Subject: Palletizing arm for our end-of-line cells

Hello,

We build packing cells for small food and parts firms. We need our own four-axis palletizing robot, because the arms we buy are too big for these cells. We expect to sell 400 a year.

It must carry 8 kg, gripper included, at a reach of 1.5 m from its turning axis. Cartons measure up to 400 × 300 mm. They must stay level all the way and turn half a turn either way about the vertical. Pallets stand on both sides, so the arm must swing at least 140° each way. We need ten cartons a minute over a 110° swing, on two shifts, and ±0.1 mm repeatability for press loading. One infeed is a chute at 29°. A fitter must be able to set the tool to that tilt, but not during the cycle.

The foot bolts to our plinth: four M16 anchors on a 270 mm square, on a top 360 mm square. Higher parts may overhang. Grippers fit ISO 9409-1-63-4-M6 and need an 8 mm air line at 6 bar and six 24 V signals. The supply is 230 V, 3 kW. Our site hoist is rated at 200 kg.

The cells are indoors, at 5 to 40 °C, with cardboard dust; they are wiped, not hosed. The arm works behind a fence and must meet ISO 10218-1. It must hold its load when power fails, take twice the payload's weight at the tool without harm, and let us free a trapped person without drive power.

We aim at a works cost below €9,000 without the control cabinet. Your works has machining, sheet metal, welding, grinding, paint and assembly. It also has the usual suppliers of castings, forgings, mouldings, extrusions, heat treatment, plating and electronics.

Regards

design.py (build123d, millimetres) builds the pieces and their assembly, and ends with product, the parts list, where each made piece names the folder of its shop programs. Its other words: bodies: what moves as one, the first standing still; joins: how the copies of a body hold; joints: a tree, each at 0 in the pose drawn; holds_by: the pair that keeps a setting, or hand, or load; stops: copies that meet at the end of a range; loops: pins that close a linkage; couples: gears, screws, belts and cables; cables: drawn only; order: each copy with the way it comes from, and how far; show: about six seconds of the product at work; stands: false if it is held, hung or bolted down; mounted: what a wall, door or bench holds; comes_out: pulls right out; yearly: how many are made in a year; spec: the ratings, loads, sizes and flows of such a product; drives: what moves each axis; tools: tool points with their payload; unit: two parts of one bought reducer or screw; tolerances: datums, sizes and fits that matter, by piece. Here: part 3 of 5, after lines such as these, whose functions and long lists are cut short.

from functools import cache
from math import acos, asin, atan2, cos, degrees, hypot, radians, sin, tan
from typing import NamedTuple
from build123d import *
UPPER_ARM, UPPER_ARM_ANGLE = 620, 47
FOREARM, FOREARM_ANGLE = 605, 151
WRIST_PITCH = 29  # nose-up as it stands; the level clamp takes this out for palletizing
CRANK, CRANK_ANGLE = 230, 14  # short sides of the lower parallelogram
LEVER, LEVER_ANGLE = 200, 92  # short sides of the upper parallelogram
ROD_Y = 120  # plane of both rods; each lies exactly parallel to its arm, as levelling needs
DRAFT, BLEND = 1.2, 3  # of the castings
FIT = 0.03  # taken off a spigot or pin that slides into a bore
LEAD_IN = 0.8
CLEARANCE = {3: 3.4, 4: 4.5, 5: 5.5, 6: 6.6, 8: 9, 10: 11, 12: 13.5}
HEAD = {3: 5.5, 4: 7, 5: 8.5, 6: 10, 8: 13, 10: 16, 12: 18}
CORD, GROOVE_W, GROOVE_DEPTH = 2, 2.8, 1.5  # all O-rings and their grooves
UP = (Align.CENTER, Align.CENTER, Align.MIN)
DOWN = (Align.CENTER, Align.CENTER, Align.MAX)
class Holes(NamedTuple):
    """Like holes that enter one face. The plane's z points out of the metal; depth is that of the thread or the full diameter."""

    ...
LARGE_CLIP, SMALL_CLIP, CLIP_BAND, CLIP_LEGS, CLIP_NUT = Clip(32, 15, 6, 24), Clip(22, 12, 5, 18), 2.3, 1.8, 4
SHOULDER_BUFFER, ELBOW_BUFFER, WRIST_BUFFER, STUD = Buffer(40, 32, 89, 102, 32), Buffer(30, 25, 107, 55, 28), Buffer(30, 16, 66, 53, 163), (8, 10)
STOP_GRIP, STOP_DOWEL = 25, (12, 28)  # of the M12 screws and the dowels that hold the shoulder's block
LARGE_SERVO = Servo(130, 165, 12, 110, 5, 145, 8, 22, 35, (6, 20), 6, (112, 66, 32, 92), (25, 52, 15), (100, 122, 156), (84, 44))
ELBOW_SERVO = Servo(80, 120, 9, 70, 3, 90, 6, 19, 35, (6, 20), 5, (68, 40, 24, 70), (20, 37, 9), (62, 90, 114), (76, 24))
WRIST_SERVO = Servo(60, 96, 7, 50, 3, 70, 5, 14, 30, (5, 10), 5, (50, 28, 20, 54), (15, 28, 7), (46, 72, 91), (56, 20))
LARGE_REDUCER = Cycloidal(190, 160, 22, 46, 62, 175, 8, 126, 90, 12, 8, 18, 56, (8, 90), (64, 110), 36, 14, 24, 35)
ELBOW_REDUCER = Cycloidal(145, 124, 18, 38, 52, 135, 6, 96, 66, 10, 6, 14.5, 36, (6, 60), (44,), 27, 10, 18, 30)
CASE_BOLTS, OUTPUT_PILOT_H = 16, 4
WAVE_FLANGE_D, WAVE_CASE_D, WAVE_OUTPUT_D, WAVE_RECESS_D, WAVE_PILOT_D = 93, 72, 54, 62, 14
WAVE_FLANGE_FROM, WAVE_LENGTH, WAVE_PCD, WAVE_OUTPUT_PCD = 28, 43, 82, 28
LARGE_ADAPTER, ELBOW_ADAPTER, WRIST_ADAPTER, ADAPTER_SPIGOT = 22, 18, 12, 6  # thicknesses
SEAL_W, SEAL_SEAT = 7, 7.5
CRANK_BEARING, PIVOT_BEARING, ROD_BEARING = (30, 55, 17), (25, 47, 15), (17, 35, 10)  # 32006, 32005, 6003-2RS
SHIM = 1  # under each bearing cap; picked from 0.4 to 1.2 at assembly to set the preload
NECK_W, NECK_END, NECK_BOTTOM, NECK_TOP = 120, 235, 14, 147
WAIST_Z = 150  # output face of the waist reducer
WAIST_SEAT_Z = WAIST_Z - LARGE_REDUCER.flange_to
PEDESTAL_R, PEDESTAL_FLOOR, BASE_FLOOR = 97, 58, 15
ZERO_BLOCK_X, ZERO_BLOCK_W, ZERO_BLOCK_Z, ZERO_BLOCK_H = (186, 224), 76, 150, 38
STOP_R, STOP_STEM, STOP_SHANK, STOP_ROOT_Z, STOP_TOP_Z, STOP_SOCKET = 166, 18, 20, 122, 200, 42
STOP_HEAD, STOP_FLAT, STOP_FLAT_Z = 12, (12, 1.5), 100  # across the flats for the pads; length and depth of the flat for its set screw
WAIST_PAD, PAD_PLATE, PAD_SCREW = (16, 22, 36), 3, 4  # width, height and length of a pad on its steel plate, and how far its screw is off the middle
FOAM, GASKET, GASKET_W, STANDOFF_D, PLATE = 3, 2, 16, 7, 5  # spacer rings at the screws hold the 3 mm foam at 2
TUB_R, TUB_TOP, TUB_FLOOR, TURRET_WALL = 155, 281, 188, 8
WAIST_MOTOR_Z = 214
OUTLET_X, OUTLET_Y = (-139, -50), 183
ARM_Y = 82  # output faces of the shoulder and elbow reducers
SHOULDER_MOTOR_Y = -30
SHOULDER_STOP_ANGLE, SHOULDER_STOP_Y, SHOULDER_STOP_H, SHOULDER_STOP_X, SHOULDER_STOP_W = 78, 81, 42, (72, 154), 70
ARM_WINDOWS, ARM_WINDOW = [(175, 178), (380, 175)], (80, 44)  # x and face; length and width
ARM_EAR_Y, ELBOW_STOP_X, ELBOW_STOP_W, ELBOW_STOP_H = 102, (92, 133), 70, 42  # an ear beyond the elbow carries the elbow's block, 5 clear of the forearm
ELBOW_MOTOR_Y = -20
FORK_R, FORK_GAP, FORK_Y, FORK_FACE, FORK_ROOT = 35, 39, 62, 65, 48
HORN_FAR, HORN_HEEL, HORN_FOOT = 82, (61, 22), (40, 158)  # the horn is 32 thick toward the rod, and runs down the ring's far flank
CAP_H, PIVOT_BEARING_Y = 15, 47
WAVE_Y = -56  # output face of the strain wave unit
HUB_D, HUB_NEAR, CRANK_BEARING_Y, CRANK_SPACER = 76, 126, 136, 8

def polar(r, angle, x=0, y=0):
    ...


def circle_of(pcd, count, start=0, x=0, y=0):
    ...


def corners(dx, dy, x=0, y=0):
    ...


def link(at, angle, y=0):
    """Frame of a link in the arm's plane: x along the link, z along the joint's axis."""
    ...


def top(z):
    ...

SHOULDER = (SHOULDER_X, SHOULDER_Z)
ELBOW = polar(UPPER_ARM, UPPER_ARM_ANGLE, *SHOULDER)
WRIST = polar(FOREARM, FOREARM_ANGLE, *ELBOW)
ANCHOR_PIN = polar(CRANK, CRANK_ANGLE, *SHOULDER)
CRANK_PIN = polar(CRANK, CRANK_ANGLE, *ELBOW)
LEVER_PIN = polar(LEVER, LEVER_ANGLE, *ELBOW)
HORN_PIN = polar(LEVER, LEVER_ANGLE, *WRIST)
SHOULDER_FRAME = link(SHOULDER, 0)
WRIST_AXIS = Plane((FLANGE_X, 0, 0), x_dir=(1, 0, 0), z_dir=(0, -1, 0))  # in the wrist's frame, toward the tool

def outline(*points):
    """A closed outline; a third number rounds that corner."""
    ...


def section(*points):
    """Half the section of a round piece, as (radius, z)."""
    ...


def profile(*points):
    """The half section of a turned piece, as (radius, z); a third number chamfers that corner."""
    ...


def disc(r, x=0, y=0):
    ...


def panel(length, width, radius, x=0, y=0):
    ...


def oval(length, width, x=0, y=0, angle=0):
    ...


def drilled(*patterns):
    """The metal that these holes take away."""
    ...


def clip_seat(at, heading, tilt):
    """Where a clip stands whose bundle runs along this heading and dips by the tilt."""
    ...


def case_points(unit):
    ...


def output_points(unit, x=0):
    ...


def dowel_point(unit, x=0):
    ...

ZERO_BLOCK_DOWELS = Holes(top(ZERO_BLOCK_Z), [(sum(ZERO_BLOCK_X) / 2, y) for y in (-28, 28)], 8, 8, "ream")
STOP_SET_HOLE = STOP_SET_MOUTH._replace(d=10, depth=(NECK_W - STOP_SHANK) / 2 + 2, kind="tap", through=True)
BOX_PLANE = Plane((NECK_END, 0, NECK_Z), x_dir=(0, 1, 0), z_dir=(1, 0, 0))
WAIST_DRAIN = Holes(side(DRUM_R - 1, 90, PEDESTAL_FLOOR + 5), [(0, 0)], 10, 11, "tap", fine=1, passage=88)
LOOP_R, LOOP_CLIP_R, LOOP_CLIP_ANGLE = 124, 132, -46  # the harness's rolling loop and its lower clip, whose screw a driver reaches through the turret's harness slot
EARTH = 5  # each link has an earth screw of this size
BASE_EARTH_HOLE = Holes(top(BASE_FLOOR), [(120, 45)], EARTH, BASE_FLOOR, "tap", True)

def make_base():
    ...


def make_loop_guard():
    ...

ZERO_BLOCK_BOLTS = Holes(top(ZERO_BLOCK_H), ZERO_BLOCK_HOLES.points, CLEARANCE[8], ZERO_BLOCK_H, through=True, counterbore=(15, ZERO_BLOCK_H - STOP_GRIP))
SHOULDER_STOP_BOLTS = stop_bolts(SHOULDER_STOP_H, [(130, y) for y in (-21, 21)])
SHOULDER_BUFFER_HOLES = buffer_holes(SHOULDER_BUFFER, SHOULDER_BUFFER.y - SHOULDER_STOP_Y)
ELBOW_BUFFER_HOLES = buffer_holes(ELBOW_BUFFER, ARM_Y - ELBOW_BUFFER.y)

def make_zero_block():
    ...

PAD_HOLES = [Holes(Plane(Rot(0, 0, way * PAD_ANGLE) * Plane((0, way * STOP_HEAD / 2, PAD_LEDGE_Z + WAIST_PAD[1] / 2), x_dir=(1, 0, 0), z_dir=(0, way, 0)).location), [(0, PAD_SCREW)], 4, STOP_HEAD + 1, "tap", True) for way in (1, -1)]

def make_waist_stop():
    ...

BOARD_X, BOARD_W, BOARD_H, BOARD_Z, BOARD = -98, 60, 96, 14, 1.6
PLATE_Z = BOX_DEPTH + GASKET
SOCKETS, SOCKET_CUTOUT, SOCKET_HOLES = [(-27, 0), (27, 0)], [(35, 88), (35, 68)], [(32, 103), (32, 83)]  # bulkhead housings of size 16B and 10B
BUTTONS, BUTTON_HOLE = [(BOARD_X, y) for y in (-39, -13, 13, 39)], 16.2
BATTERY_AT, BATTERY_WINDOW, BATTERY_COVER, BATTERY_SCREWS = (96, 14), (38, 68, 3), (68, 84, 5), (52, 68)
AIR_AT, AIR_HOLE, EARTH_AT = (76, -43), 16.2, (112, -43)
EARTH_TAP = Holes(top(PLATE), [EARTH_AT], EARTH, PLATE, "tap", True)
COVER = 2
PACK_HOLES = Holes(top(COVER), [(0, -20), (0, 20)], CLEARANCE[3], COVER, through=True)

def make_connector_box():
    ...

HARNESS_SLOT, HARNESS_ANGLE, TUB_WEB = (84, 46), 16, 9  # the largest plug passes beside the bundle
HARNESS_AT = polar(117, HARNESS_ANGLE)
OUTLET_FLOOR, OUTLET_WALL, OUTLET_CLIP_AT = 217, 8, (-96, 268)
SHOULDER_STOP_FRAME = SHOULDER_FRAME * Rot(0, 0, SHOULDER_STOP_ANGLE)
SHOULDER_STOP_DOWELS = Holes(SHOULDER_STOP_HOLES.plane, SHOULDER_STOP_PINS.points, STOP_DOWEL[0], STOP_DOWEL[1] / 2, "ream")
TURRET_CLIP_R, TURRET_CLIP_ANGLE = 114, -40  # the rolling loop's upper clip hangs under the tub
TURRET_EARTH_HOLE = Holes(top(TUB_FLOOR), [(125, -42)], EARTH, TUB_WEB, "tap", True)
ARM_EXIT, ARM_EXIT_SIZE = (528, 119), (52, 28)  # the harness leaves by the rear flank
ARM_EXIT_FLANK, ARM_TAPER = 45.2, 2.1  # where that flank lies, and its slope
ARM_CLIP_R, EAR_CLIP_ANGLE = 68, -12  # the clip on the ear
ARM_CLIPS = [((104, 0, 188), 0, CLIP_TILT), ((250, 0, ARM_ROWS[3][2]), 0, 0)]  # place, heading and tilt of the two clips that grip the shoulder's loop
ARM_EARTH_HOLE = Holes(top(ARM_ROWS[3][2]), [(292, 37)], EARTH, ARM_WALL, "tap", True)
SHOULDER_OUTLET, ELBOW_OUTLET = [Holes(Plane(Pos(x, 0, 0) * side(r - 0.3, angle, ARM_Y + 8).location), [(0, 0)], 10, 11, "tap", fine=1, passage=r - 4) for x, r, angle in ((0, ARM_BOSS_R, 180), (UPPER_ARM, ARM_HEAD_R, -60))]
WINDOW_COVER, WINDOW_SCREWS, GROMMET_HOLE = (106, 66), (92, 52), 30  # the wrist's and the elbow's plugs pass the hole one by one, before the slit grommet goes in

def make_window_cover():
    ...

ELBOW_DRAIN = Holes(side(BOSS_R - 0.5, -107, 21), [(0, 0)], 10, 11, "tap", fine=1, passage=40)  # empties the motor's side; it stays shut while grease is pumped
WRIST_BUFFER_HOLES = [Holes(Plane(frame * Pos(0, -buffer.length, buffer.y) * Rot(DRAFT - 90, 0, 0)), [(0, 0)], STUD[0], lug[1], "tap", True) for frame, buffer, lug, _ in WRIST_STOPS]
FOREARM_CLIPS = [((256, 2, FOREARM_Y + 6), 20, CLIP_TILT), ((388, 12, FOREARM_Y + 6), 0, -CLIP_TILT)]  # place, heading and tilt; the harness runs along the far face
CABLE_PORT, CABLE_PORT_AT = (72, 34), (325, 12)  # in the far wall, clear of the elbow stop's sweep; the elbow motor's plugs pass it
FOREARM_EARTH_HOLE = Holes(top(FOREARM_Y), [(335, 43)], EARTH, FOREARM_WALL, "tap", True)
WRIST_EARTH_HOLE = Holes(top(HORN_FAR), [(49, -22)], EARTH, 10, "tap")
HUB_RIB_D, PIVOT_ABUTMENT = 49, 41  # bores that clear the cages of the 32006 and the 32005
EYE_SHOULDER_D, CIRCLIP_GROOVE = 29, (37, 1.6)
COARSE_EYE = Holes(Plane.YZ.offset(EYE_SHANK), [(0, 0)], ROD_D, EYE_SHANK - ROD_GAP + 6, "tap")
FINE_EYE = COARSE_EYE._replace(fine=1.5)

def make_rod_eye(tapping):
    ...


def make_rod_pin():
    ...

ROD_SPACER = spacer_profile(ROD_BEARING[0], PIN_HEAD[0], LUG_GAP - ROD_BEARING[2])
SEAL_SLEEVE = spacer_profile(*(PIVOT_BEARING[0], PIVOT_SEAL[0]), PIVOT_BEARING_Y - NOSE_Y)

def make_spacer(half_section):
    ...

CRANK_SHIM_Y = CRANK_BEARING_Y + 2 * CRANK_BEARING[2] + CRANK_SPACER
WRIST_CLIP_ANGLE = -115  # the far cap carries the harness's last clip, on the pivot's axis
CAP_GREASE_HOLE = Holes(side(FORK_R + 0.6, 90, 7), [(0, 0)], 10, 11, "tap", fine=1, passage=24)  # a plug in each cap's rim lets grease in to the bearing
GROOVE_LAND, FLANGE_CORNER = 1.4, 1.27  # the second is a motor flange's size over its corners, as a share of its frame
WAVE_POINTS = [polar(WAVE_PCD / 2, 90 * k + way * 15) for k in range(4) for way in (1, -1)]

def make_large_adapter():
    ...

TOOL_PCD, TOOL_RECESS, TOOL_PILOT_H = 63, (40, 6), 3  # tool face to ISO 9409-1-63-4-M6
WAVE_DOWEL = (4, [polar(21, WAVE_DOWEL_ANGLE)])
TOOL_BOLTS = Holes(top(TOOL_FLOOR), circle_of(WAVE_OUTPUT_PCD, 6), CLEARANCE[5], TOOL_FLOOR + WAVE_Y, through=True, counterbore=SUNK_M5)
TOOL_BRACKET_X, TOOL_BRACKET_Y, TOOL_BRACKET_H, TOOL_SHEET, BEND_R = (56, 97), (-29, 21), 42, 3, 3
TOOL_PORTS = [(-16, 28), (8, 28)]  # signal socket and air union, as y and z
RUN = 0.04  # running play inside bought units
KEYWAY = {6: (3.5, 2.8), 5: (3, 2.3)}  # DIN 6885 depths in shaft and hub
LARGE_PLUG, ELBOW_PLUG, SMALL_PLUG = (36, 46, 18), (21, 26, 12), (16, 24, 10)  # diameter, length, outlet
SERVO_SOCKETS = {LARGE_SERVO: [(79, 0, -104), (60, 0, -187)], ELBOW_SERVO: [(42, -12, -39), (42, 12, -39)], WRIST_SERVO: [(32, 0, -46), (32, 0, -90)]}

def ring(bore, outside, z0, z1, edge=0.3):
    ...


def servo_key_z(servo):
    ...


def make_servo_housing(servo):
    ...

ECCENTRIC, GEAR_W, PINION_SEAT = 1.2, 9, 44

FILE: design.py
CASE_GROOVE = 5  # from the flange to the O-ring's groove


def main_bearing(unit):
    """Bore, outside, and where each of the two begins and ends."""
    width = unit.case_to / 5
    return unit.output_d - 4, unit.case_d - 12, (-10 - width, -10), (1 - unit.case_to, 1 - unit.case_to + width)


def disc_room(unit):
    _, _, front, rear = main_bearing(unit)
    return rear[1] + 1, front[0] - 1


def crank_points(unit):
    return circle_of(2 * unit.crank_r, 2)


def pillars(unit, play=0):
    return [oval(1.5 * unit.crank_r + 2 * play, 0.55 * unit.crank_r + 2 * play, 0, way * unit.crank_r * 1.05) for way in (1, -1)]


def reducer_taps(unit):
    return Holes(top(0), output_points(unit), unit.output_bolt, unit.thread, through=True)


def make_reducer_case(unit):
    (_, outside, front, rear), r, groove = main_bearing(unit), (unit.case_d - FIT) / 2, -unit.flange_to - CASE_GROOVE
    with BuildPart() as case:
        revolve(section(*profile((outside / 2, -2), (r, -2, LEAD_IN), (r, -unit.flange_from), (unit.flange_d / 2, -unit.flange_from, 0.5), (unit.flange_d / 2, -unit.flange_to, 0.5), (r, -unit.flange_to), (r, groove),
                                 (unit.case_d / 2 - GROOVE_DEPTH, groove), (unit.case_d / 2 - GROOVE_DEPTH, groove - GROOVE_W), (r, groove - GROOVE_W), (r, -unit.case_to, LEAD_IN), (outside / 2, -unit.case_to),
                                 (outside / 2, rear[1]), (outside / 2 - 5, rear[1]), (outside / 2 - 5, front[0]), (outside / 2, front[0]))), Axis.Z)
        with Locations(case_points(unit)):
            Hole(CLEARANCE[unit.bolt] / 2)
    return case.part


def make_reducer_carrier(unit):
    bore, _, front, rear = main_bearing(unit)
    journal = (bore - RUN) / 2
    grooves = [point for r in [d / 2 - 0.2 for d in unit.face_rings] for point in ((r, 0), (r, -GROOVE_DEPTH), (r + GROOVE_W, -GROOVE_DEPTH), (r + GROOVE_W, 0))]
    with BuildPart() as carrier:
        revolve(section(*profile((0, OUTPUT_PILOT_H), ((unit.pilot - FIT) / 2, OUTPUT_PILOT_H, 0.5), ((unit.pilot - FIT) / 2, 0), *grooves,
                                 (unit.output_d / 2, 0, 0.5), (unit.output_d / 2, front[1] + RUN), (journal, front[1] + RUN), (journal, front[0]), (0, front[0]))), Axis.Z)
        for pillar in pillars(unit):
            extrude(top(front[0]) * pillar, amount=rear[1] - front[0])
        revolve(section((0, rear[1]), (journal, rear[1]), (journal, rear[0] - RUN), (unit.output_d / 2, rear[0] - RUN), (unit.output_d / 2, -unit.case_to), (0, -unit.case_to)), Axis.Z)
        Hole(unit.pinion_d / 2 + 2)
        with Locations(top(front[1] - 2)), Locations(crank_points(unit)):
            Cylinder(unit.crank_d / 2, unit.case_to, align=DOWN, mode=Mode.SUBTRACT)
        with Locations(output_points(unit)):
            Hole(unit.output_bolt / 2, unit.thread)
        with Locations(dowel_point(unit)):
            Hole(unit.dowel[0] / 2, unit.dowel[0] + 2)
    return carrier.part


def make_reducer_bearing(unit):
    bore, outside, (start, end), _ = main_bearing(unit)
    with BuildPart() as bearing:
        add(ring(bore, outside, 0, end - start))
        for z in (-1, end - start - 0.5):
            add(ring(bore + 8, outside - 8, z, z + 1.5), mode=Mode.SUBTRACT)
    return bearing.part


def make_reducer_seal(unit):
    return make_shaft_seal(unit.output_d, main_bearing(unit)[1])


def make_reducer_disc(unit):
    low, high = disc_room(unit)
    with BuildPart() as part:
        with BuildSketch():
            with Locations((ECCENTRIC, 0)):
                Circle(main_bearing(unit)[1] / 2 - 5.2 - ECCENTRIC)
                Circle(unit.pinion_d / 2 + 4, mode=Mode.SUBTRACT)
                with Locations(crank_points(unit)):
                    Circle(unit.crank_d * 0.8, mode=Mode.SUBTRACT)
            add(pillars(unit, 2 * ECCENTRIC), mode=Mode.SUBTRACT)
        extrude(amount=(high - low) / 2 - 0.5)
    return part.part


def make_reducer_crank(unit):
    low, high = disc_room(unit)
    with BuildPart() as crank:
        extrude(top(main_bearing(unit)[2][1] - 2) * disc(unit.crank_d / 2), amount=-unit.case_to + 10)
        for way, z in ((1, low), (-1, (low + high) / 2)):
            extrude(top(z) * disc(unit.crank_d * 0.8, way * ECCENTRIC), amount=(high - low) / 2)
        extrude(top(-unit.case_to - 1) * disc(unit.crank_r - unit.pinion_d / 2 - 0.3), amount=-GEAR_W)
    return crank.part

def keyed_bore(servo, start):
    """The room for a motor's shaft, key and end screw in its hub."""
    key_w = servo.key[0]
    with BuildPart() as bore:
        extrude(top(start - 1) * disc(servo.shaft / 2), amount=servo.shaft_l - start + 1)
        extrude(top(start - 1) * outline(*corners(servo.shaft / 2 + KEYWAY[key_w][1], key_w, (servo.shaft / 2 + KEYWAY[key_w][1]) / 2)), amount=servo.shaft_l - start + 1)
        extrude(top(start) * disc(CLEARANCE[servo.end_screw] / 2), amount=PINION_SEAT)
    return bore.part


def make_pinion(servo, unit, reach):
    """In the motor's frame; reach is the way from the motor's face to the far side of the gears."""
    start, hub_end = servo.pilot_h + 1.5, servo.shaft_l + 4
    with BuildPart() as pinion:
        revolve(section(*profile((0, start), (unit.hub_d / 2, start, 0.3), (unit.hub_d / 2, hub_end, 1.5), (unit.pinion_d / 2 - 1, hub_end), (unit.pinion_d / 2 - 1, reach - GEAR_W - 0.5), (unit.pinion_d / 2, reach - GEAR_W - 0.5),
                                 (unit.pinion_d / 2, reach + 1, 1), (HEAD[servo.end_screw] / 2 + 0.5, reach + 1), (HEAD[servo.end_screw] / 2 + 0.5, PINION_SEAT), (0, PINION_SEAT))), Axis.Z)
        add(keyed_bore(servo, start), mode=Mode.SUBTRACT)
    return pinion.part


WAVE_SPLINE_D, WAVE_ROLLER, WAVE_HUB = 52, (50, 66, -14, -6), (19, 33)  # pitch circle; bore, outside and ends of the output bearing; ends of the hub on the shaft


def make_wave_case():
    r, (_, outside, low, _) = (WAVE_CASE_D - FIT) / 2, WAVE_ROLLER
    with BuildPart() as case:
        revolve(section(*profile((outside / 2, -2), (r, -2, 0.5), (r, -WAVE_FLANGE_FROM), (WAVE_FLANGE_D / 2, -WAVE_FLANGE_FROM, 0.5), (WAVE_FLANGE_D / 2, -WAVE_LENGTH, 0.5), (WAVE_RECESS_D / 2, -WAVE_LENGTH, 0.5),
                                 (WAVE_RECESS_D / 2, ADAPTER_SPIGOT + 0.5 - WAVE_LENGTH), (WAVE_SPLINE_D / 2, ADAPTER_SPIGOT + 0.5 - WAVE_LENGTH), (WAVE_SPLINE_D / 2, -25), (outside / 2 - 3, -25), (outside / 2 - 3, low), (outside / 2, low))), Axis.Z)
        with Locations(WAVE_POINTS):
            Hole(CLEARANCE[5] / 2)
    return case.part


WAVE_OUTPUT_TAPS = Holes(top(0), TOOL_BOLTS.points, 5, 9, through=True)


def make_wave_output():
    bore, _, low, high = WAVE_ROLLER
    with BuildPart() as output:
        revolve(section(*profile((WAVE_PILOT_D / 2, 0, 0.5), (WAVE_OUTPUT_D / 2, 0, 0.5), (WAVE_OUTPUT_D / 2, high + RUN), ((bore - RUN) / 2, high + RUN), ((bore - RUN) / 2, low - RUN), (bore / 2 + 1.5, low - RUN), (bore / 2 + 1.5, low - 1),
                                 (0, low - 1), (0, -TOOL_PILOT_H - 1), (WAVE_PILOT_D / 2, -TOOL_PILOT_H - 1))), Axis.Z)
        with Locations(WAVE_OUTPUT_TAPS.points):
            Hole(WAVE_OUTPUT_TAPS.d / 2, WAVE_OUTPUT_TAPS.depth)
        with Locations(WAVE_DOWEL[1]):
            Hole(WAVE_DOWEL[0] / 2, 5)
    return output.part


def make_flexspline():
    r, floor = WAVE_SPLINE_D / 2 - 0.2, WAVE_ROLLER[2] - 1
    with BuildPart() as cup:
        revolve(section((8, floor), (r, floor, 1.5), (r, -35.5), (r - 0.7, -35.5), (r - 0.7, floor - 0.7, 0.8), (14, floor - 0.7), (14, floor - 2.5), (8, floor - 2.5)), Axis.Z)
    return cup.part


def make_wave_generator():
    """In the motor's frame."""
    start, end = WAVE_HUB
    with BuildPart() as generator:
        revolve(section(*profile((0, start), (12, start), (12, start + 1), (WAVE_SPLINE_D / 2 - 1, start + 1, 0.5), (WAVE_SPLINE_D / 2 - 1, start + 9, 0.5), (12, start + 9), (12, end, 0.5), (0, end))), Axis.Z)
        add(keyed_bore(WRIST_SERVO, start), mode=Mode.SUBTRACT)
    return generator.part


# ---------------------------------------------------------------- bought: standard parts

HEX_KEY = {3: 2.5, 4: 3, 5: 4, 6: 5, 8: 6, 10: 8, 12: 10}
WASHER = {5: (5.3, 10, 1), 10: (10.5, 20, 2), 12: (13, 24, 2.5)}
SEAL_RINGS = {5: (5.2, 8.9, 1), 6: (6.2, 9.9, 1)}  # DIN 7603; they shut the way through a pinion's screw hole
CRANK_SHIM, PIVOT_SHIM = (HUB_RIB_D, CRANK_BEARING[1] - 0.1, SHIM), (PIVOT_ABUTMENT, PIVOT_BEARING[1] - 0.1, SHIM)
STANDOFF = (4.2, STANDOFF_D, GASKET)
TERMINAL, TERMINAL_L, TERMINAL_BARREL = (5.3, 8, 0.75), 17, 4.3


def hexagon(flats):
    with BuildSketch() as sketch:
        RegularPolygon(flats / 2, 6, major_radius=False)
    return sketch.sketch


@cache
def make_screw(d, length):
    with BuildPart() as screw:
        revolve(section(*profile((0, -length), (d / 2, -length, 0.08 * d), (d / 2, 0), (HEAD[d] / 2, 0), (HEAD[d] / 2, d, 0.1 * d), (0, d))), Axis.Z)
        extrude(top(d) * hexagon(HEX_KEY[d]), amount=-0.55 * d, mode=Mode.SUBTRACT)
    return screw.part


def make_set_screw(d, length, key):
    """Also the taper plug."""
    with BuildPart() as screw:
        revolve(section(*profile((0, -length), (d / 2, -length, 0.6), (d / 2, 0), (0, 0))), Axis.Z)
        extrude(hexagon(key), amount=-key + 1, mode=Mode.SUBTRACT)
    return screw.part


def make_nut(d, flats, height, collar=0):
    with BuildPart() as nut:
        extrude(hexagon(flats), amount=height)
        revolve(section((0, 0), (flats / 2, 0), (0.6 * flats, flats / 14), (0.6 * flats, height - flats / 14), (flats / 2, height), (0, height)), Axis.Z, mode=Mode.INTERSECT)
        if collar:
            revolve(section((0, height), (0.47 * flats, height), (0.4 * flats, height + collar), (0, height + collar)), Axis.Z)
        Hole(d / 2)
    return nut.part


def make_bearing_nut():
    with BuildPart() as nut:
        revolve(section((15, 0), (19, 0), (22.5, 2), (22.5, 7), (15, 7)), Axis.Z)
        with PolarLocations(22.5, 4):
            Box(4, 5, 16, mode=Mode.SUBTRACT)
    return nut.part


def make_washer(bore, outside, thickness):
    with BuildPart() as washer:
        Cylinder(outside / 2, thickness, align=UP)
        Hole(bore / 2)
    return washer.part


def make_ring_terminal():
    """Its wires leave toward +x."""
    bore, outside, thickness = TERMINAL
    with BuildPart() as terminal:
        Cylinder(outside / 2, thickness, align=UP)
        Box(outside, 2.8, thickness, align=(Align.MIN, Align.CENTER, Align.MIN))
        extrude(Plane.YZ.offset(TERMINAL_L) * disc(TERMINAL_BARREL / 2, 0, TERMINAL_BARREL / 2), amount=-10)
        Hole(bore / 2)
    return terminal.part


def make_dowel(d, length):
    """Ground to m6: a light drive fit in its H7 hole, and shut in once the joint is closed."""
    with BuildPart() as dowel:
        Cylinder((d + 0.01) / 2, length, align=UP)
        chamfer(dowel.edges().filter_by(GeomType.CIRCLE), d / 10)
    return dowel.part


def make_pull_dowel(d, length):
    """A puller screws into its outer end."""
    with BuildPart() as dowel:
        add(make_dowel(d, length))
        add(drilled(Holes(top(length), [(0, 0)], d // 2, d, "tap")), mode=Mode.SUBTRACT)
    return dowel.part


def make_diamond_pin(d, shank, head, land):
    """Its m6 shank stands on z = 0. Its g6 head hangs below, and bears only on two lands, toward +y and -y."""
    flanks = [(land / 2, d / 2), (d / 2 - land / 2, 0), (land / 2, -d / 2)]
    with BuildPart() as pin:
        revolve(section(*profile((0, -head), ((d - 0.02) / 2, -head, 0.5), ((d - 0.02) / 2, 0), (0, 0))), Axis.Z)
        extrude(outline(*flanks, *[(-x, -y) for x, y in flanks]), amount=-head, mode=Mode.INTERSECT)
        revolve(section(*profile((0, 0), ((d + 0.01) / 2, 0), ((d + 0.01) / 2, shank, d / 10), (0, shank))), Axis.Z)
    return pin.part


def output_pin_sizes(unit):
    d = unit.dowel[0]
    return d, d + 2, d, d / 4


def output_pin(unit):
    """The diamond pin in a reducer's carrier: the pilot centres the link, and the pin's lands clock it."""
    return Pos(*dowel_point(unit)[0]) * Rot(0, 0, unit.dowel[1]) * Rot(180, 0, 0) * make_diamond_pin(*output_pin_sizes(unit))


def make_key(width, length):
    with BuildPart() as key:
        extrude(oval(length, width), amount=width)
    return key.part


def make_o_ring(bore):
    with BuildPart() as o_ring:
        Torus((bore + CORD) / 2, CORD / 2)
    return o_ring.part


SEAL_PRESS = 0.25  # ISO 6194: a lip seal's rubber shell is this much larger than its bore


def make_shaft_seal(shaft, bore, width=SEAL_W):
    """Its open side faces the grease at +z."""
    r, room = shaft / 2, (bore + SEAL_PRESS - shaft) / 2
    shell = [(0.93, 0), (1, 0.1), (1, 0.9), (0.93, 1), (0.76, 1), (0.72, 0.95), (0.72, 0.28)]
    lip = [(0.3, 0.28), (0.25, 0.42), (0.3, 0.56), (0.4, 0.66), (0.36, 0.88), (0.3, 0.95), (0.23, 0.95), (0, 0.72), (0.2, 0.28), (0.22, 0)]
    with BuildPart() as seal:
        revolve(section(*[(r + a * room, b * width) for a, b in shell], *[(r + a * width, b * width) for a, b in lip]), Axis.Z)
    return seal.part


RACE_SLOPE = tan(radians(16))
CUPS = {CRANK_BEARING: (22, 13), PIVOT_BEARING: (18.7, 11.5)}  # raceway radius at the back, and width


def make_bearing_cup(bearing):
    """The outer ring of a taper roller bearing, with its back on z = 0."""
    race, width = CUPS[bearing]
    with BuildPart() as cup:
        revolve(section((race + RUN, 0), (bearing[1] / 2, 0, 0.6), (bearing[1] / 2, width), (race + RUN + width * RACE_SLOPE, width)), Axis.Z)
    return cup.part


def make_bearing_cone(bearing):
    """The inner ring with its rollers and cage."""
    (bore, _, width), race = bearing, CUPS[bearing][0]
    with BuildPart() as cone:
        revolve(section((bore / 2, 0), (bore / 2 + 2.6, 0), (bore / 2 + 2.6, 1.5), (race + 1.5 * RACE_SLOPE, 1.5), (race + (width - 4) * RACE_SLOPE, width - 4), (race - 1, width - 2.5), (race - 1, width), (bore / 2, width, 0.6)), Axis.Z)
    return cone.part


def make_ball_bearing(inner):
    bore, outside, width = ROD_BEARING
    return ring(bore, 22.8, 0, width, 0.1) if inner else ring(22.9, outside, 0, width)


def make_circlip():
    r, gap = CIRCLIP_GROOVE[0] / 2, 6.8
    with BuildPart() as clip:
        with BuildSketch():
            Circle(r)
            with Locations((0, -0.7)):
                Circle(r - 2.7, mode=Mode.SUBTRACT)
            for angle in (-112, -68):
                add(disc(2.6, *polar(r - 2.8, angle)))
                add(disc(1.25, *polar(r - 2.8, angle)), mode=Mode.SUBTRACT)
            Rectangle(gap, 2 * r, align=(Align.CENTER, Align.MAX), mode=Mode.SUBTRACT)
        extrude(amount=1.5)
    return clip.part


def make_buffer(size):
    with BuildPart() as buffer:
        revolve(section((0, -STUD[1]), (STUD[0] / 2, -STUD[1]), (STUD[0] / 2, 0), (size.d / 2, 0), (size.d / 2, size.length, 2), (0, size.length)), Axis.Z)
    return buffer.part


def make_waist_pad(start, end, hole):
    """The steel plate, or the polyurethane that is cast on it."""
    with BuildPart() as pad:
        extrude(top(start) * panel(*WAIST_PAD[:2], 2), amount=end - start)
        with Locations((0, PAD_SCREW)):
            Hole(hole / 2, end)
    return pad.part


def make_grease_nipple():
    """Its head leans 45 degrees toward -x."""
    with BuildPart() as nipple:
        extrude(Rot(0, 0, 30) * hexagon(9), amount=10)
        Cylinder(3, 5.5, align=DOWN)
        with BuildPart(mode=Mode.PRIVATE) as head:
            revolve(section((0, 0), (2.45, 0), (2.45, 8.8), (3.25, 9.8), (3.25, 10.9), (1.6, 13.5), (0, 13.5)), Axis.Z)
        add(Pos(0, 0, 6) * Rot(0, -45, 0) * head.part)
        with Locations((0, 0, -5.5)):
            Cylinder(1, 10, align=UP, mode=Mode.SUBTRACT)
    return nipple.part


def make_edge_guard(length, width, wall):
    """A rubber U-strip laid round an opening; the wall lies below z = 0."""
    with BuildPart() as guard:
        extrude(oval(length, width), amount=-wall)
        for z in (0, -wall - 1.5):
            extrude(top(z) * oval(length + 5, width + 5), amount=1.5)
        extrude(oval(length - 3, width - 3), amount=2 * wall, both=True, mode=Mode.SUBTRACT)
    return guard.part


def make_grommet(bore, hole=GROMMET_HOLE, wall=COVER):
    """The wall lies below z = 0."""
    r = hole / 2
    with BuildPart() as grommet:
        revolve(section((bore / 2, 2.2), (r + 3.5, 2.2, 0.8), (r + 3.5, 0), (r, 0), (r, -wall), (r + 3.5, -wall), (r + 3.5, -wall - 2.2, 0.8), (bore / 2, -wall - 2.2)), Axis.Z)
    return grommet.part


def make_p_clip(clip, nut=0):
    """It stands on z = 0 with its screw at +x; the bundle runs along y."""
    r = clip.bundle / 2 + CLIP_BAND
    with BuildPart() as part:
        extrude(Plane.XZ * disc(r, 0, r), amount=clip.width / 2, both=True)
        extrude(panel(clip.reach + clip.width, clip.width, clip.width / 3, clip.reach / 2), amount=CLIP_LEGS)
        extrude(Plane.XZ * disc(clip.bundle / 2, 0, r), amount=clip.width, both=True, mode=Mode.SUBTRACT)
        with Locations((clip.reach, 0)):
            Cylinder(clip.screw - 0.5, CLIP_LEGS + nut, align=UP)
            Hole(clip.screw / 2 + (0 if nut else 0.2), CLIP_LEGS + nut)
    return part.part


SOCKET_FLANGE, SOCKET_TAIL = 4, 16


POWER_PINS = [(2, [(x, y) for x in (-9, 0, 9) for y in (7, 22)]), (1.25, [(x, y) for x in (-10.5, -3.5, 3.5, 10.5) for y in (-4, -11, -19, -26)])]  # radius and places
SIGNAL_PINS = [(0.8, [(4.5 * (i - 2.5), 7 * (j - 3)) for i in range(6) for j in range(7)])]


def make_bulkhead_socket(holes, pins):
    length = holes[1]
    with BuildPart() as socket:
        extrude(panel(43, length + 10, 4), amount=SOCKET_FLANGE)
        extrude(panel(40, length - 11, 4), amount=27)
        extrude(panel(34, length - 19, 2), amount=-SOCKET_TAIL)
        extrude(top(27) * panel(35, length - 17, 2), amount=-9, mode=Mode.SUBTRACT)
        for radius, points in pins:
            with Locations(top(18)), Locations(points):
                Cylinder(radius, 8, align=UP)
        extrude(Plane.XZ * disc(3, 0, 12), amount=length / 2 - 0.5, both=True)  # studs of the locking lever
        with Locations(corners(*holes)):
            Hole(CLEARANCE[4] / 2, SOCKET_FLANGE)
    return socket.part


BUTTON_TAIL, UNION_TAIL, SIGNAL_TAIL, PANEL_THREAD = 33, 24, 19, 16


def make_push_button():
    with BuildPart() as button:
        revolve(section((0, 2.3), (6, 2.3), (6, 2), (8.2, 2), (9, 1.2), (9, 0), (PANEL_THREAD / 2, 0), (PANEL_THREAD / 2, -15), (7, -15), (7, -26), (0, -26)), Axis.Z)
        with Locations(top(-BUTTON_TAIL)), GridLocations(4, 0, 3, 1):
            Box(0.5, 2.8, 8, align=UP)
    return button.part


def make_air_union():
    with BuildPart() as union:
        extrude(hexagon(19), amount=5)
        revolve(section((0, 10), (6.5, 10), (6.5, 8), (7.5, 8), (7.5, 0), (PANEL_THREAD / 2, 0), (PANEL_THREAD / 2, 4 - UNION_TAIL), (6.5, 4 - UNION_TAIL), (6.5, -UNION_TAIL), (0, -UNION_TAIL)), Axis.Z)
        Hole(4)
    return union.part


def make_signal_socket():
    with BuildPart() as socket:
        revolve(section((0, 3.5), (4.2, 3.5), (4.2, -5), (6, -5), (6, 4), (10, 4), (10, 0), (PANEL_THREAD / 2, 0), (PANEL_THREAD / 2, -15), (3.5, -15), (3.5, -SIGNAL_TAIL), (0, -SIGNAL_TAIL)), Axis.Z)
    return socket.part


PACK, PACK_FLOOR, CELL = (34, 64, 20), 8, (14.5, 50.5)
PACK_PLUG, PACK_SOCKET, PACK_SOCKET_Y = (5.8, 3.4, 8), 5, 28.3  # the keyed plug of the board's lead; depth and place of its socket in the holder


def make_battery_holder():
    """It hangs below z = 0."""
    with BuildPart() as holder:
        extrude(panel(*PACK[:2], 2), amount=-PACK[2])
        extrude(top(-PACK_FLOOR) * panel(2 * CELL[0] + 1, CELL[1], 0.5), amount=-PACK[2], mode=Mode.SUBTRACT)
        with Locations(PACK_HOLES.points):
            Hole(1.5, PACK_FLOOR - 1)
        add(Pos(0, PACK_SOCKET_Y, PACK_SOCKET - PACK[2]) * make_battery_plug(), mode=Mode.SUBTRACT)
    return holder.part


def make_battery_plug():
    """Its nose is at z = 0."""
    with BuildPart() as plug:
        Box(*PACK_PLUG, align=DOWN)
        with Locations((0, PACK_PLUG[1] / 2)):
            Box(2, 1.4, PACK_SOCKET + 1, align=DOWN)
    return plug.part


def make_cell():
    with BuildPart() as cell:
        revolve(section((0, 0), (CELL[0] / 2, 0, 0.5), (CELL[0] / 2, CELL[1] - 1.2, 0.5), (2.5, CELL[1] - 1.2), (2.5, CELL[1]), (0, CELL[1])), Axis.Z)
    return cell.part


# ---------------------------------------------------------------- where things stand

FLIP, WORLD = Rot(180, 0, 0), Location()
ARM_FRAME, FOREARM_FRAME, WRIST_FRAME = link(SHOULDER, UPPER_ARM_ANGLE), link(ELBOW, FOREARM_ANGLE), link(WRIST, 180 - WRIST_PITCH)
ANCHOR_FRAME, CRANK_FRAME, LEVER_FRAME = link(ANCHOR_PIN, 0), link(ELBOW, CRANK_ANGLE), link(ELBOW, LEVER_ANGLE)
HEAD_FRAME, BOX_FRAME, TOOL_AXIS = ARM_FRAME * Pos(UPPER_ARM, 0, 0), BOX_PLANE.location, WRIST_FRAME * WRIST_AXIS.location
PLATE_FRAME = BOX_FRAME * Pos(0, 0, PLATE_Z)
PANEL_FRAME = PLATE_FRAME * Pos(0, 0, PLATE)
BATTERY_FRAME = PANEL_FRAME * Pos(*BATTERY_AT, GASKET)
ZERO_BLOCK, BATTERY_PLUG = Pos(0, 0, ZERO_BLOCK_Z), BATTERY_FRAME * Pos(0, PACK_SOCKET_Y, PACK_SOCKET - PACK[2])
WAIST_STOP, SHOULDER_STOP, ELBOW_STOP = Pos(STOP_R, 0, 0), SHOULDER_STOP_FRAME * Pos(0, 0, SHOULDER_STOP_Y), HEAD_FRAME * Pos(0, 0, ARM_Y) * FLIP
# The first of each pair is the waist's, the second the shoulder's.
LARGE_MOTORS = [Pos(0, 0, WAIST_MOTOR_Z) * FLIP, SHOULDER_FRAME * Pos(0, 0, SHOULDER_MOTOR_Y)]
LARGE_CASES = [Pos(0, 0, WAIST_Z), SHOULDER_FRAME * Pos(0, 0, ARM_Y)]
LARGE_OUTPUTS = [Pos(0, 0, WAIST_Z), ARM_FRAME * Pos(0, 0, ARM_Y)]
ELBOW_MOTOR, ELBOW_CASE, ELBOW_OUTPUT = FOREARM_FRAME * Pos(0, 0, ELBOW_MOTOR_Y), FOREARM_FRAME * Pos(0, 0, ARM_Y), HEAD_FRAME * Pos(0, 0, ARM_Y)
WAVE = TOOL_AXIS * Pos(0, 0, -WAVE_Y)
WRIST_MOTOR = WAVE * Pos(0, 0, -WAVE_LENGTH - WRIST_ADAPTER) * Rot(0, 0, 90)
FORK_SIDES = [WRIST_FRAME, WRIST_FRAME * FLIP]
# Rod ends: at the anchor, the crank, the level lever and the horn
EYES = [link(ANCHOR_PIN, UPPER_ARM_ANGLE, ROD_Y), link(CRANK_PIN, UPPER_ARM_ANGLE + 180, ROD_Y) * FLIP, link(LEVER_PIN, FOREARM_ANGLE, ROD_Y) * FLIP, link(HORN_PIN, FOREARM_ANGLE + 180, ROD_Y)]
ALONG_ROD = Rot(0, 90, 0)
HUB_BEARINGS = [CRANK_FRAME * Pos(0, 0, CRANK_BEARING_Y), CRANK_FRAME * Pos(0, 0, CRANK_SHIM_Y) * FLIP]
FORK_BEARINGS = [frame * Pos(0, 0, PIVOT_BEARING_Y + PIVOT_BEARING[2]) * FLIP for frame in FORK_SIDES]
WINDOWS = [ARM_FRAME * Pos(x, 0, face) for x, face in ARM_WINDOWS]
BASE_CLIP = Rot(0, 0, LOOP_CLIP_ANGLE) * Pos(LOOP_CLIP_R, 0, BASE_FLOOR) * Rot(0, 0, 180)
SMALL_CLIPS = [Plane((OUTLET_CLIP_AT[0], OUTLET_Y - OUTLET_WALL, OUTLET_CLIP_AT[1]), x_dir=(1, 0, 0), z_dir=(0, -1, 0)).location,
               *[ARM_FRAME * clip_seat(*clip) for clip in ARM_CLIPS], HEAD_FRAME * Pos(ARM_CLIP_R, 0, ARM_EAR_Y) * Rot(0, 0, EAR_CLIP_ANGLE),
               *[FOREARM_FRAME * clip_seat(*clip) for clip in FOREARM_CLIPS], WRIST_FRAME * Pos(0, 0, FORK_FACE + CAP_H) * Rot(0, 0, WRIST_CLIP_ANGLE)]
TURRET_CLIP = Rot(0, 0, TURRET_CLIP_ANGLE) * Pos(TURRET_CLIP_R, 0, TUB_FLOOR - TUB_WEB) * FLIP
EXIT_FRAME = ARM_FRAME * Plane((ARM_EXIT[0], ARM_EXIT_FLANK, ARM_EXIT[1]), x_dir=(1, 0, 0), z_dir=(0, 1, 0)).location * Rot(DRAFT, ARM_TAPER, 0)
BRACKET_FRAME = WRIST_FRAME * Pos(0, 0, HORN_FAR)
TOOL_SOCKET, TOOL_UNION = [BRACKET_FRAME * Plane.YZ.offset(TOOL_BRACKET_X[1]).location * Pos(*port) for port in TOOL_PORTS]
BASE_UNION = PANEL_FRAME * Pos(*AIR_AT)


def heads(frame, holes, lift=0):
    """Where the heads of the screws in these holes bear."""
    return [frame * holes.plane.location * Pos(*point, lift - (holes.counterbore[1] if holes.counterbore else 0)) for point in holes.points]


def on(frame, points, z):
    return [frame * Pos(*point, z) for point in points]


# Earth screws on the connector plate, base, turret, upper arm, forearm and wrist; the wires leave toward +x
EARTHS = [heads(frame, holes)[0] * Rot(0, 0, turn) for frame, holes, turn in ((PLATE_FRAME, EARTH_TAP.from_behind, 200), (WORLD, BASE_EARTH_HOLE, -70), (WORLD, TURRET_EARTH_HOLE, 180),
                                                                             (ARM_FRAME, ARM_EARTH_HOLE, -90), (FOREARM_FRAME, FOREARM_EARTH_HOLE, 195), (WRIST_FRAME, WRIST_EARTH_HOLE, 90))]
WAIST_PADS = [WAIST_STOP * holes.plane.location for holes in PAD_HOLES]
SHOULDER_BUFFERS, ELBOW_BUFFERS = [[heads(frame, holes)[0] for holes in pair] for frame, pair in ((SHOULDER_STOP, SHOULDER_BUFFER_HOLES), (ELBOW_STOP, ELBOW_BUFFER_HOLES))]
WRIST_BUFFER_AT, HORN_BUFFER_AT = [heads(FOREARM_FRAME, holes)[0] for holes in WRIST_BUFFER_HOLES]
DRAINS = heads(WORLD, WAIST_DRAIN) + heads(ARM_FRAME, SHOULDER_OUTLET) + heads(FOREARM_FRAME, ELBOW_DRAIN) + heads(ARM_FRAME, ELBOW_OUTLET) + [heads(frame * Pos(0, 0, FORK_FACE), CAP_GREASE_HOLE)[0] for frame in FORK_SIDES]


def plug_places(frame, servo, turn=0):
    """An angled plug's outlet points along the motor's shaft until it is turned."""
    return [frame * Plane(at, x_dir=(0, 0, 1), z_dir=(1, 0, 0)).location * Rot(0, 0, turn) for at in SERVO_SOCKETS[servo]]


LARGE_PLUGS = plug_places(LARGE_MOTORS[0], LARGE_SERVO, 90) + plug_places(LARGE_MOTORS[1], LARGE_SERVO)
ELBOW_PLUGS, WRIST_PLUGS = plug_places(ELBOW_MOTOR, ELBOW_SERVO), plug_places(WRIST_MOTOR, WRIST_SERVO)


def key_place(servo):
    return Plane((servo.shaft / 2 - KEYWAY[servo.key[0]][0], 0, servo_key_z(servo)), x_dir=(0, 0, 1), z_dir=(1, 0, 0)).location


def adapter_seal(servo):
    return Pos(0, 0, servo.pilot_h + 0.5 + SEAL_SEAT - SEAL_W)


def adapter_ring(thickness):
    return Pos(0, 0, thickness + GROOVE_LAND + GROOVE_W / 2)


def case_ring(unit):
    return Pos(0, 0, -unit.flange_to - CASE_GROOVE - GROOVE_W / 2)


def reducer_bearings(frame, unit):
    return [frame * Pos(0, 0, start) for start, _ in main_bearing(unit)[2:]]


def reducer_discs(frame, unit):
    low, high = disc_room(unit)
    return [frame * Pos(0, 0, low), frame * Pos(0, 0, (low + high) / 2) * Rot(0, 0, 180)]


FACE_RING, OUTPUT_SEAL = Pos(0, 0, CORD / 2 - GROOVE_DEPTH), Pos(0, 0, -2) * FLIP
WAIST_REACH = WAIST_MOTOR_Z - WAIST_Z + LARGE_REDUCER.case_to + 1 + GEAR_W
SHOULDER_REACH, ELBOW_REACH = ARM_Y - SHOULDER_MOTOR_Y - LARGE_REDUCER.case_to - 1, ARM_Y - ELBOW_MOTOR_Y - ELBOW_REDUCER.case_to - 1
LARGE_FLANGE = LARGE_REDUCER.flange_to - LARGE_REDUCER.flange_from


# ---------------------------------------------------------------- harness

def spot(frame, *point):
    return [round(v, 2) for v in (frame * Pos(*point)).position]


def toward(frame, *heading):
    return [round(v, 3) for v in ((frame * Pos(*heading)).position - frame.position).normalized()]


def station(body, frame, point, heading):
    return [body, spot(frame, *point), toward(frame, *heading)]


def round_drum(body, angle, z, way, rise=0, r=LOOP_R):
    return station(body, Rot(0, 0, angle), (r, 0, z), (0, way, rise))


def path(body, frame, *steps):
    return [station(body, frame, step[:3], step[3:]) for step in steps]


def laid(body, frame, radius, *points):
    """A fixed run that turns on this radius at each point but the first and the last, which only aim it."""
    points, result = [Vector(*point) for point in points], []
    for before, corner, after in zip(points, points[1:], points[2:]):
        coming, going = (corner - before).normalized(), (after - corner).normalized()
        half = radians(coming.get_angle(going)) / 2
        crown = [(corner + (going - coming).normalized() * radius * (1 / cos(half) - 1), coming + going)] * (half > radians(25))
        result += [station(body, frame, tuple(point), tuple(heading)) for point, heading in ((corner - coming * radius * tan(half), coming), *crown, (corner + going * radius * tan(half), going))]
    return result


def clipped(body, k, way=1):
    return [station(body, SMALL_CLIPS[k], (0, 0, SMALL_CLIP_Z), (0, way, 0))]


def strand(route, offset):
    """One cable of a bundle that follows the route without twist."""
    across, result = Vector(0.02, 0.01, -1), []
    for (body, point, heading), (a, b) in zip(route, offset):
        heading = Vector(*heading)
        across = (across - heading * across.dot(heading)).normalized()
        result.append([body, [round(v, 2) for v in Vector(*point) + across * a + heading.cross(across) * b], [round(v, 3) for v in heading]])
    return result


LARGE_CLIP_Z, SMALL_CLIP_Z = [clip.bundle / 2 + CLIP_BAND for clip in (LARGE_CLIP, SMALL_CLIP)]
LOOP_LOW, LOOP_HIGH, SLEEVE_D = BASE_FLOOR + LARGE_CLIP_Z, TUB_FLOOR - TUB_WEB - LARGE_CLIP_Z, LARGE_CLIP.bundle + 4
FIXED_BEND = 38  # of a bundle that lies still; the loops at shoulder, elbow and wrist keep 60 and more
LOOP_MIDDLE, LOOP_BEND, LOOP_TURN = (LOOP_LOW + LOOP_HIGH) / 2, (LOOP_HIGH - LOOP_LOW) / 2 - 2, -135
ROLLING_LOOP = [  # its leads lie loose in a greased, open-wound guide spring of 2 mm wire at 8 pitch, which carries the upper run and keeps the bend
    round_drum("base", LOOP_CLIP_ANGLE - 5, LOOP_LOW, -1, r=LOOP_CLIP_R), round_drum("base", -95, LOOP_LOW + 1, -1, r=LOOP_R + 2),
    *[round_drum("base" if turn <= 90 else "turret", LOOP_TURN - degrees(out / LOOP_R), LOOP_MIDDLE - down, -down, out) for turn in range(0, 181, 45) for down, out in [polar(LOOP_BEND, turn)]],
    round_drum("turret", -90, LOOP_HIGH - 2, 1, r=LOOP_R - 3), round_drum("turret", TURRET_CLIP_ANGLE - 5, LOOP_HIGH, 1, r=TURRET_CLIP_R)]
# Before its first clip the trunk stands in a bight in the drum, whose slack lets the connector plate come 150 away with its leads on
SERVICE_BIGHT = path("base", WORLD, (194, 0, 51, -1, 0, -0.3)) + laid("base", WORLD, FIXED_BEND, (194, 0, 48), (124, 0, 39), (100, 85, 39), (100, 85, 117), (121, 4, 117), spot(BASE_CLIP, 0, -34, LARGE_CLIP_Z), spot(BASE_CLIP, 0, 0, LARGE_CLIP_Z))
TRUNK = [  # from the box under the stop's bridge, round the loop between two clips in the drum, and up into the turret
    *SERVICE_BIGHT, station("base", BASE_CLIP, (0, 0, LARGE_CLIP_Z), (0, 1, 0)), *ROLLING_LOOP[1:-1],
    station("turret", TURRET_CLIP, (0, 0, LARGE_CLIP_Z), (0, -1, 0)), round_drum("turret", -8, LOOP_HIGH - 12, 1, r=LOOP_R - 4), round_drum("turret", 7, LOOP_HIGH - 1, 1, 0.8, LOOP_R - 5), station("turret", WORLD, (*HARNESS_AT, TUB_FLOOR), (-0.05, 0.2, 1))]
SHOULDER_LOOP = [  # round the tub, and in a loop of 350 up the far side to the upper arm's two clips
    *path("turret", WORLD, (96, 84, 240, -0.55, 1, 0.1), (30, 118, 241, -1, -0.05, 0), (-43, 110, 230, -1, 0.4, -0.1), (-88, 151, 239, -0.6, 0.85, 1)), *clipped("turret", 0),
    *path("turret", WORLD, (-116, 171, 326, -0.85, 0.35, 1), (-170, 197, 369, -1, 0.6, 1), (-192, 217, 422, 0, 0.2, 1)), *clipped("upper arm", 1), *path("upper arm", ARM_FRAME, (145, 0, 196, 1, 0, 0), (215, 0, 193, 1, 0, -0.1)), *clipped("upper arm", 2)]
ARM_RUN = laid("upper arm", ARM_FRAME, FIXED_BEND, (250, 0, 190), (278, 0, 190), (318, 0, 222), (ARM_WINDOWS[1][0], 0, 222), (ARM_WINDOWS[1][0], 0, ARM_EXIT[1]), (493, 0, ARM_EXIT[1]), (551, 70, 118), (UPPER_ARM, 70, 116))

ELBOW_LOOP = [  # round the upper arm's head, and in a loop of 320 from the ear to the forearm's rear clip
    *path("upper arm", HEAD_FRAME, (0, ARM_CLIP_R + 2, 116, 1, 0, 0), (52, 52, 116, 1, -1, 0)), *clipped("upper arm", 3, -1),
    *path("upper arm", HEAD_FRAME, (44, -78, 131, -0.6, -1, 0.2)), *path("forearm", FOREARM_FRAME, (186, -2, 97, 1, -0.25, -0.9)), *clipped("forearm", 4)]
FOREARM_RUN = path("forearm", FOREARM_FRAME, (*CABLE_PORT_AT, 53, 1, 0, 0))
WRIST_LOOP = [  # from the forearm's front clip in an arch over the buffers to the clip on the wrist's pivot
    *clipped("forearm", 5), *path("forearm", FOREARM_FRAME, (451, 27, 89, 1, 0.45, 0.65), (495, 34, 106, 1, -0.05, 0.2)), *clipped("wrist", 6)]
IN_RING, BESIDE_RING, RING_SHIFT = circle_of(14, 6), [polar(r, angle) for r, angle in ((11, -28), (13, -67), (13, 67), (11, 28))], -5


def from_socket(socket, x, y):
    return [station("base", PANEL_FRAME, (SOCKETS[socket][0] + x, y, -SOCKET_TAIL), (0, 0, -1))]


def into(body, place, plug, angled=True):
    d, length, _ = plug
    return [station(body, place, (0.75 * d, 0, length - d / 2), (-1, 0, 0)) if angled else station(body, place, (0, 0, 1.4 * length), (0, 0, -1))]


def to_turret(k):
    return strand(TRUNK, [BESIDE_RING[k]] * len(TRUNK))


def to_forearm(k, onward=()):
    a, b = IN_RING[k]
    beyond = [*SHOULDER_LOOP, *ARM_RUN, *ELBOW_LOOP, *onward]
    return strand(TRUNK + beyond, [(a + RING_SHIFT, b)] * len(TRUNK) + [(a, b)] * len(beyond))


def to_wrist(k):
    return to_forearm(k, FOREARM_RUN + WRIST_LOOP)


def to_elbow_motor(k):
    """It turns back through the port, and runs inside the forearm to its plug."""
    (x, y, z), lane = SERVO_SOCKETS[ELBOW_SERVO][k], CABLE_PORT_AT[1] + 14 * k - 7
    x += ELBOW_PLUG[1] - ELBOW_PLUG[0] / 2
    return laid("forearm", FOREARM_FRAME, 30, (260, lane, 52), (345, lane, 52), (345, lane, -12), (x, y, -10), (x, y, z)) + into("forearm", ELBOW_PLUGS[k], ELBOW_PLUG)


def at_earth(body, k, way):
    """A wire that leaves (1) or reaches (-1) an earth terminal."""
    return [station(body, EARTHS[k], (TERMINAL_L, 0, WASHER[EARTH][2] + TERMINAL_BARREL / 2), (way, 0, 0))]


def to_shoulder(lane):
    return path("turret", WORLD, (125, 1, 262 - 2 * lane, -0.55, -1, 0.7), (30, -100 - lane, 230, -1, -0.2, 0), (-45, -100 - lane, 240, -1, 0.2, 0.35), (-75, -75 - lane, 320, 0, 0, 1))


def in_box(start, *steps):
    return start + path("base", BOX_FRAME, *steps)


def cable(d, finish, through):
    return {"d": d, "finish": finish, "through": through}


BOARD_TOP, POWER, SIGNAL, GREEN = BOARD_Z + BOARD, "black rubber", "dark grey plastic", "green plastic"
BOARD_PORTS = {"brakes": (21, 22), "battery": (-21, 30), "encoders": (21, -26), "buttons": (-22, -20)}  # the board's plugs


def to_board(port, aside=0):
    return (BOARD_X + BOARD_PORTS[port][0], BOARD_PORTS[port][1] + aside, BOARD_TOP, 0, 0, -1)


def board_lead(start, port, radius, at, reach, way):
    """With slack along the box's upper or lower wall, by which the plate comes 150 away with its leads on."""
    end = to_board(port)
    return start + in_box(laid("base", BOX_FRAME, radius, (*at, PLATE_Z), (*at, 14), (reach, way * 50, 16), (reach, way * 48, 47), (end[0], way * 53, 47), (*end[:2], 47), end[:3]), end)


def battery_lead(way):
    """It lies folded along the box's upper wall, so that the pack comes 150 out of its hatch before it is unplugged."""
    x, y, port = BATTERY_AT[0] + way, BATTERY_AT[1] + PACK_SOCKET_Y, to_board("battery", way)
    folds = [(x, y, 12), (-50, 47 + way, 12), (-50, 47 + way, 26), (65, 47 + way, 26), (65, 47 + way, 40), (port[0], 50 + way, 30), (*port[:2], 30)]
    return [station("base", BATTERY_PLUG, (way, 0, -PACK_PLUG[2]), (0, 0, -1))] + in_box(laid("base", BOX_FRAME, 6, (x, y, PLATE_Z), *folds, port[:3]), port)


def button_lead(k):
    """Round all four buttons to the board's plug, with the same slack."""
    (x, y), z = BUTTONS[k], 42 + 3 * k
    return in_box([station("base", PANEL_FRAME, (x, y, 2 - BUTTON_TAIL), (1, 0, 0))], (x + 22 + 2 * k, y + 8, z, 0, 1, 0), (x, 54, z, -1, 0, 0), (x - 31, 25, z, 0, -1, 0), (x - 30, -28, z, 0.2, -1, 0),
                  (x - 18, -36, z, 0.3, 1, -0.2), to_board("buttons", 5 * k - 7.5))


CABLES = [
    cable(SLEEVE_D, "zinc steel", ROLLING_LOOP),
    cable(10, POWER, from_socket(0, 5, 21) + to_turret(0) + path("turret", WORLD, (113, 83, 265, 0, 0.25, 1), (113, 78, 296, 0, -0.65, 1)) + into("turret", LARGE_PLUGS[0], LARGE_PLUG)),
    cable(6, SIGNAL, from_socket(1, -5, 15) + to_turret(1) + path("turret", WORLD, (96, 72, 360, 0, 0, 1)) + into("turret", LARGE_PLUGS[1], LARGE_PLUG)),
    cable(10, POWER, from_socket(0, 5, 7) + to_turret(3) + to_shoulder(0) + path("turret", WORLD, (-88, -69, 426, 0, 0, 1), (-88, -79, 454, 0, -0.95, 1)) + into("turret", LARGE_PLUGS[2], LARGE_PLUG)),
    cable(6, SIGNAL, from_socket(1, -5, 5) + to_turret(2) + to_shoulder(10) + path("turret", WORLD, (-100, -126, 418, -0.2, -1, 0.5), (-103, -150, 436, 0, -0.55, 1)) + into("turret", LARGE_PLUGS[3], LARGE_PLUG)),
    *[cable(8 - 2 * k, finish, from_socket(k, 5 - 10 * k, -6) + to_forearm(2 * k) + to_elbow_motor(k)) for k, finish in enumerate((POWER, SIGNAL))],
    *[cable(8 - 2 * k, finish, from_socket(k, 5 - 10 * k, -17) + to_wrist(1 + 3 * k) + path("wrist", WRIST_FRAME, (48, 8 + 6 * k, 108, 0.6, 0.8, 0.25), (86, 42 + 36 * k, 113, 1, 0.3 + 0.3 * k, -0.2), (111, 46 + 42 * k, 96, 0.6, 0.1, -0.8)) + into("wrist", WRIST_PLUGS[k], SMALL_PLUG, False)) for k, finish in enumerate((POWER, SIGNAL))],
    cable(5, SIGNAL, from_socket(1, 5, -15) + to_wrist(3) + [station("wrist", TOOL_SOCKET, (0, 0, -SIGNAL_TAIL), (0, 0, 1))]),
    cable(8, "black plastic", [station("base", BASE_UNION, (0, 0, 6 - UNION_TAIL), (0, 0, -1))] + path("base", BOX_FRAME, (59, -35, 20, -1, 0.5, -0.55), (15, -22, 2, -0.9, 0.1, -1)) + to_wrist(5)
          + [station("wrist", TOOL_UNION, (0, 0, 6 - UNION_TAIL), (0, 0, 1))]),
    cable(4, POWER, board_lead(from_socket(0, -10, 32), "brakes", 14, (-37, 32), 55, 1)),
    cable(3, SIGNAL, board_lead(from_socket(1, -10, -27), "encoders", 11, (17, -27), 50, -1)),
    *[cable(1.6, finish, battery_lead(way)) for way, finish in ((1, "red plastic"), (-1, "black plastic"))],
    *[cable(2, POWER, button_lead(k)) for k in range(len(BUTTONS))],
    cable(3, GREEN, in_box(from_socket(0, -3, -27), (-20, -42, 26, 0.8, -0.5, -0.3), (60, -50, 24, 1, 0, 0), (86, -30, 40, 0, 0.5, 1)) + at_earth("base", 0, -1)),
    cable(3, GREEN, at_earth("base", 0, 1) + laid("base", BOX_FRAME, 11, (96, -37, 59), (82, -32, 59), (82, -32, 35), (120, 32, 35), (120, 32, 11), (20, -30, 14), (20, -30, -12), (20, -52, -45), (20, -52, -85), (14, -60, -102)) + at_earth("base", 1, -1)),
    cable(3, GREEN, at_earth("base", 1, 1) + path("base", WORLD, (126, -30, 19, -0.3, -1, 0)) + strand(TRUNK, [(RING_SHIFT, 0)] * len(TRUNK))[len(SERVICE_BIGHT):]
          + path("turret", WORLD, (98, 4, 220, -0.4, -1, 0), (90, -32, 200, 0.3, -0.7, -0.6)) + at_earth("turret", 2, -1)),
    cable(3, GREEN, at_earth("turret", 2, 1) + path("turret", WORLD, (90, -18, 204, 0, 1, 0.3), (92, 40, 226, 0, 1, 0.3)) + SHOULDER_LOOP + path("upper arm", ARM_FRAME, (276, 2, 184, 1, 0.2, -0.3)) + at_earth("upper arm", 3, -1)),
    cable(3, GREEN, at_earth("upper arm", 3, 1) + ARM_RUN[2:] + ELBOW_LOOP + at_earth("forearm", 4, -1)),
    cable(3, GREEN, at_earth("forearm", 4, 1) + path("forearm", FOREARM_FRAME, (308, 24, 42, 0, -1, 0.3), (324, 10, 48, 1, 0, 0.1)) + WRIST_LOOP + path("wrist", WRIST_FRAME, (20, 6, 93, 0.65, 1, -0.15), (37, 13, 89, 1, -0.25, -0.25)) + at_earth("wrist", 5, -1)),
]


if __name__ == "__main__":
    large_adapter, pin, rod_spacer, sleeve, window_cover = make_large_adapter(), make_rod_pin(), make_spacer(ROD_SPACER), make_spacer(SEAL_SLEEVE), make_window_cover()
    large_housing, coarse_eye, fine_eye = make_servo_housing(LARGE_SERVO), make_rod_eye(COARSE_EYE), make_rod_eye(FINE_EYE)
    assembly = Compound(children=[
        WORLD * make_base(),  # Base-1
        WAIST_STOP * make_waist_stop(),  # Waist stop-1
        *[at * make_waist_pad(0, PAD_PLATE, CLEARANCE[4]) for at in WAIST_PADS],  # Waist buffer plate
        *[at * make_waist_pad(PAD_PLATE, WAIST_PAD[2], HEAD[4] + 0.5) for at in WAIST_PADS],  # Waist buffer
        *[at * Pos(0, PAD_SCREW, PAD_PLATE) * make_screw(4, 10) for at in WAIST_PADS],  # Waist buffer screw
        *[at * make_set_screw(10, 20, 5) for at in heads(WORLD, STOP_SET_HOLE, (STOP_SHANK - NECK_W) / 2 - STOP_FLAT[1] + 20)],  # Stop set screw
        ZERO_BLOCK * make_zero_block(),  # Zero block-1
        *[at * make_screw(8, 40) for at in heads(ZERO_BLOCK, ZERO_BLOCK_BOLTS)],  # Zero block screw
        *[at * make_dowel(8, 16) for at in heads(WORLD, ZERO_BLOCK_DOWELS, -ZERO_BLOCK_DOWELS.depth)],  # Zero block dowel
        *[at * make_screw(12, 45) for at in heads(SHOULDER_STOP, SHOULDER_STOP_BOLTS)],  # Stop screw
        *[at * make_dowel(*STOP_DOWEL) for at in heads(WORLD, SHOULDER_STOP_DOWELS, -SHOULDER_STOP_DOWELS.depth)],  # Stop dowel
        Pos(0, 0, WAIST_SEAT_Z) * make_loop_guard(),  # Loop guard-1
        *[at * make_set_screw(10, 8, 5) for at in DRAINS],  # Drain plug
        BASE_CLIP * make_p_clip(LARGE_CLIP),  # Trunk clip-1
        BASE_CLIP * Pos(LARGE_CLIP.reach, 0, CLIP_LEGS) * make_screw(6, 12),  # Trunk clip screw-1
        BOX_FRAME * make_connector_box(),  # Connector box-1
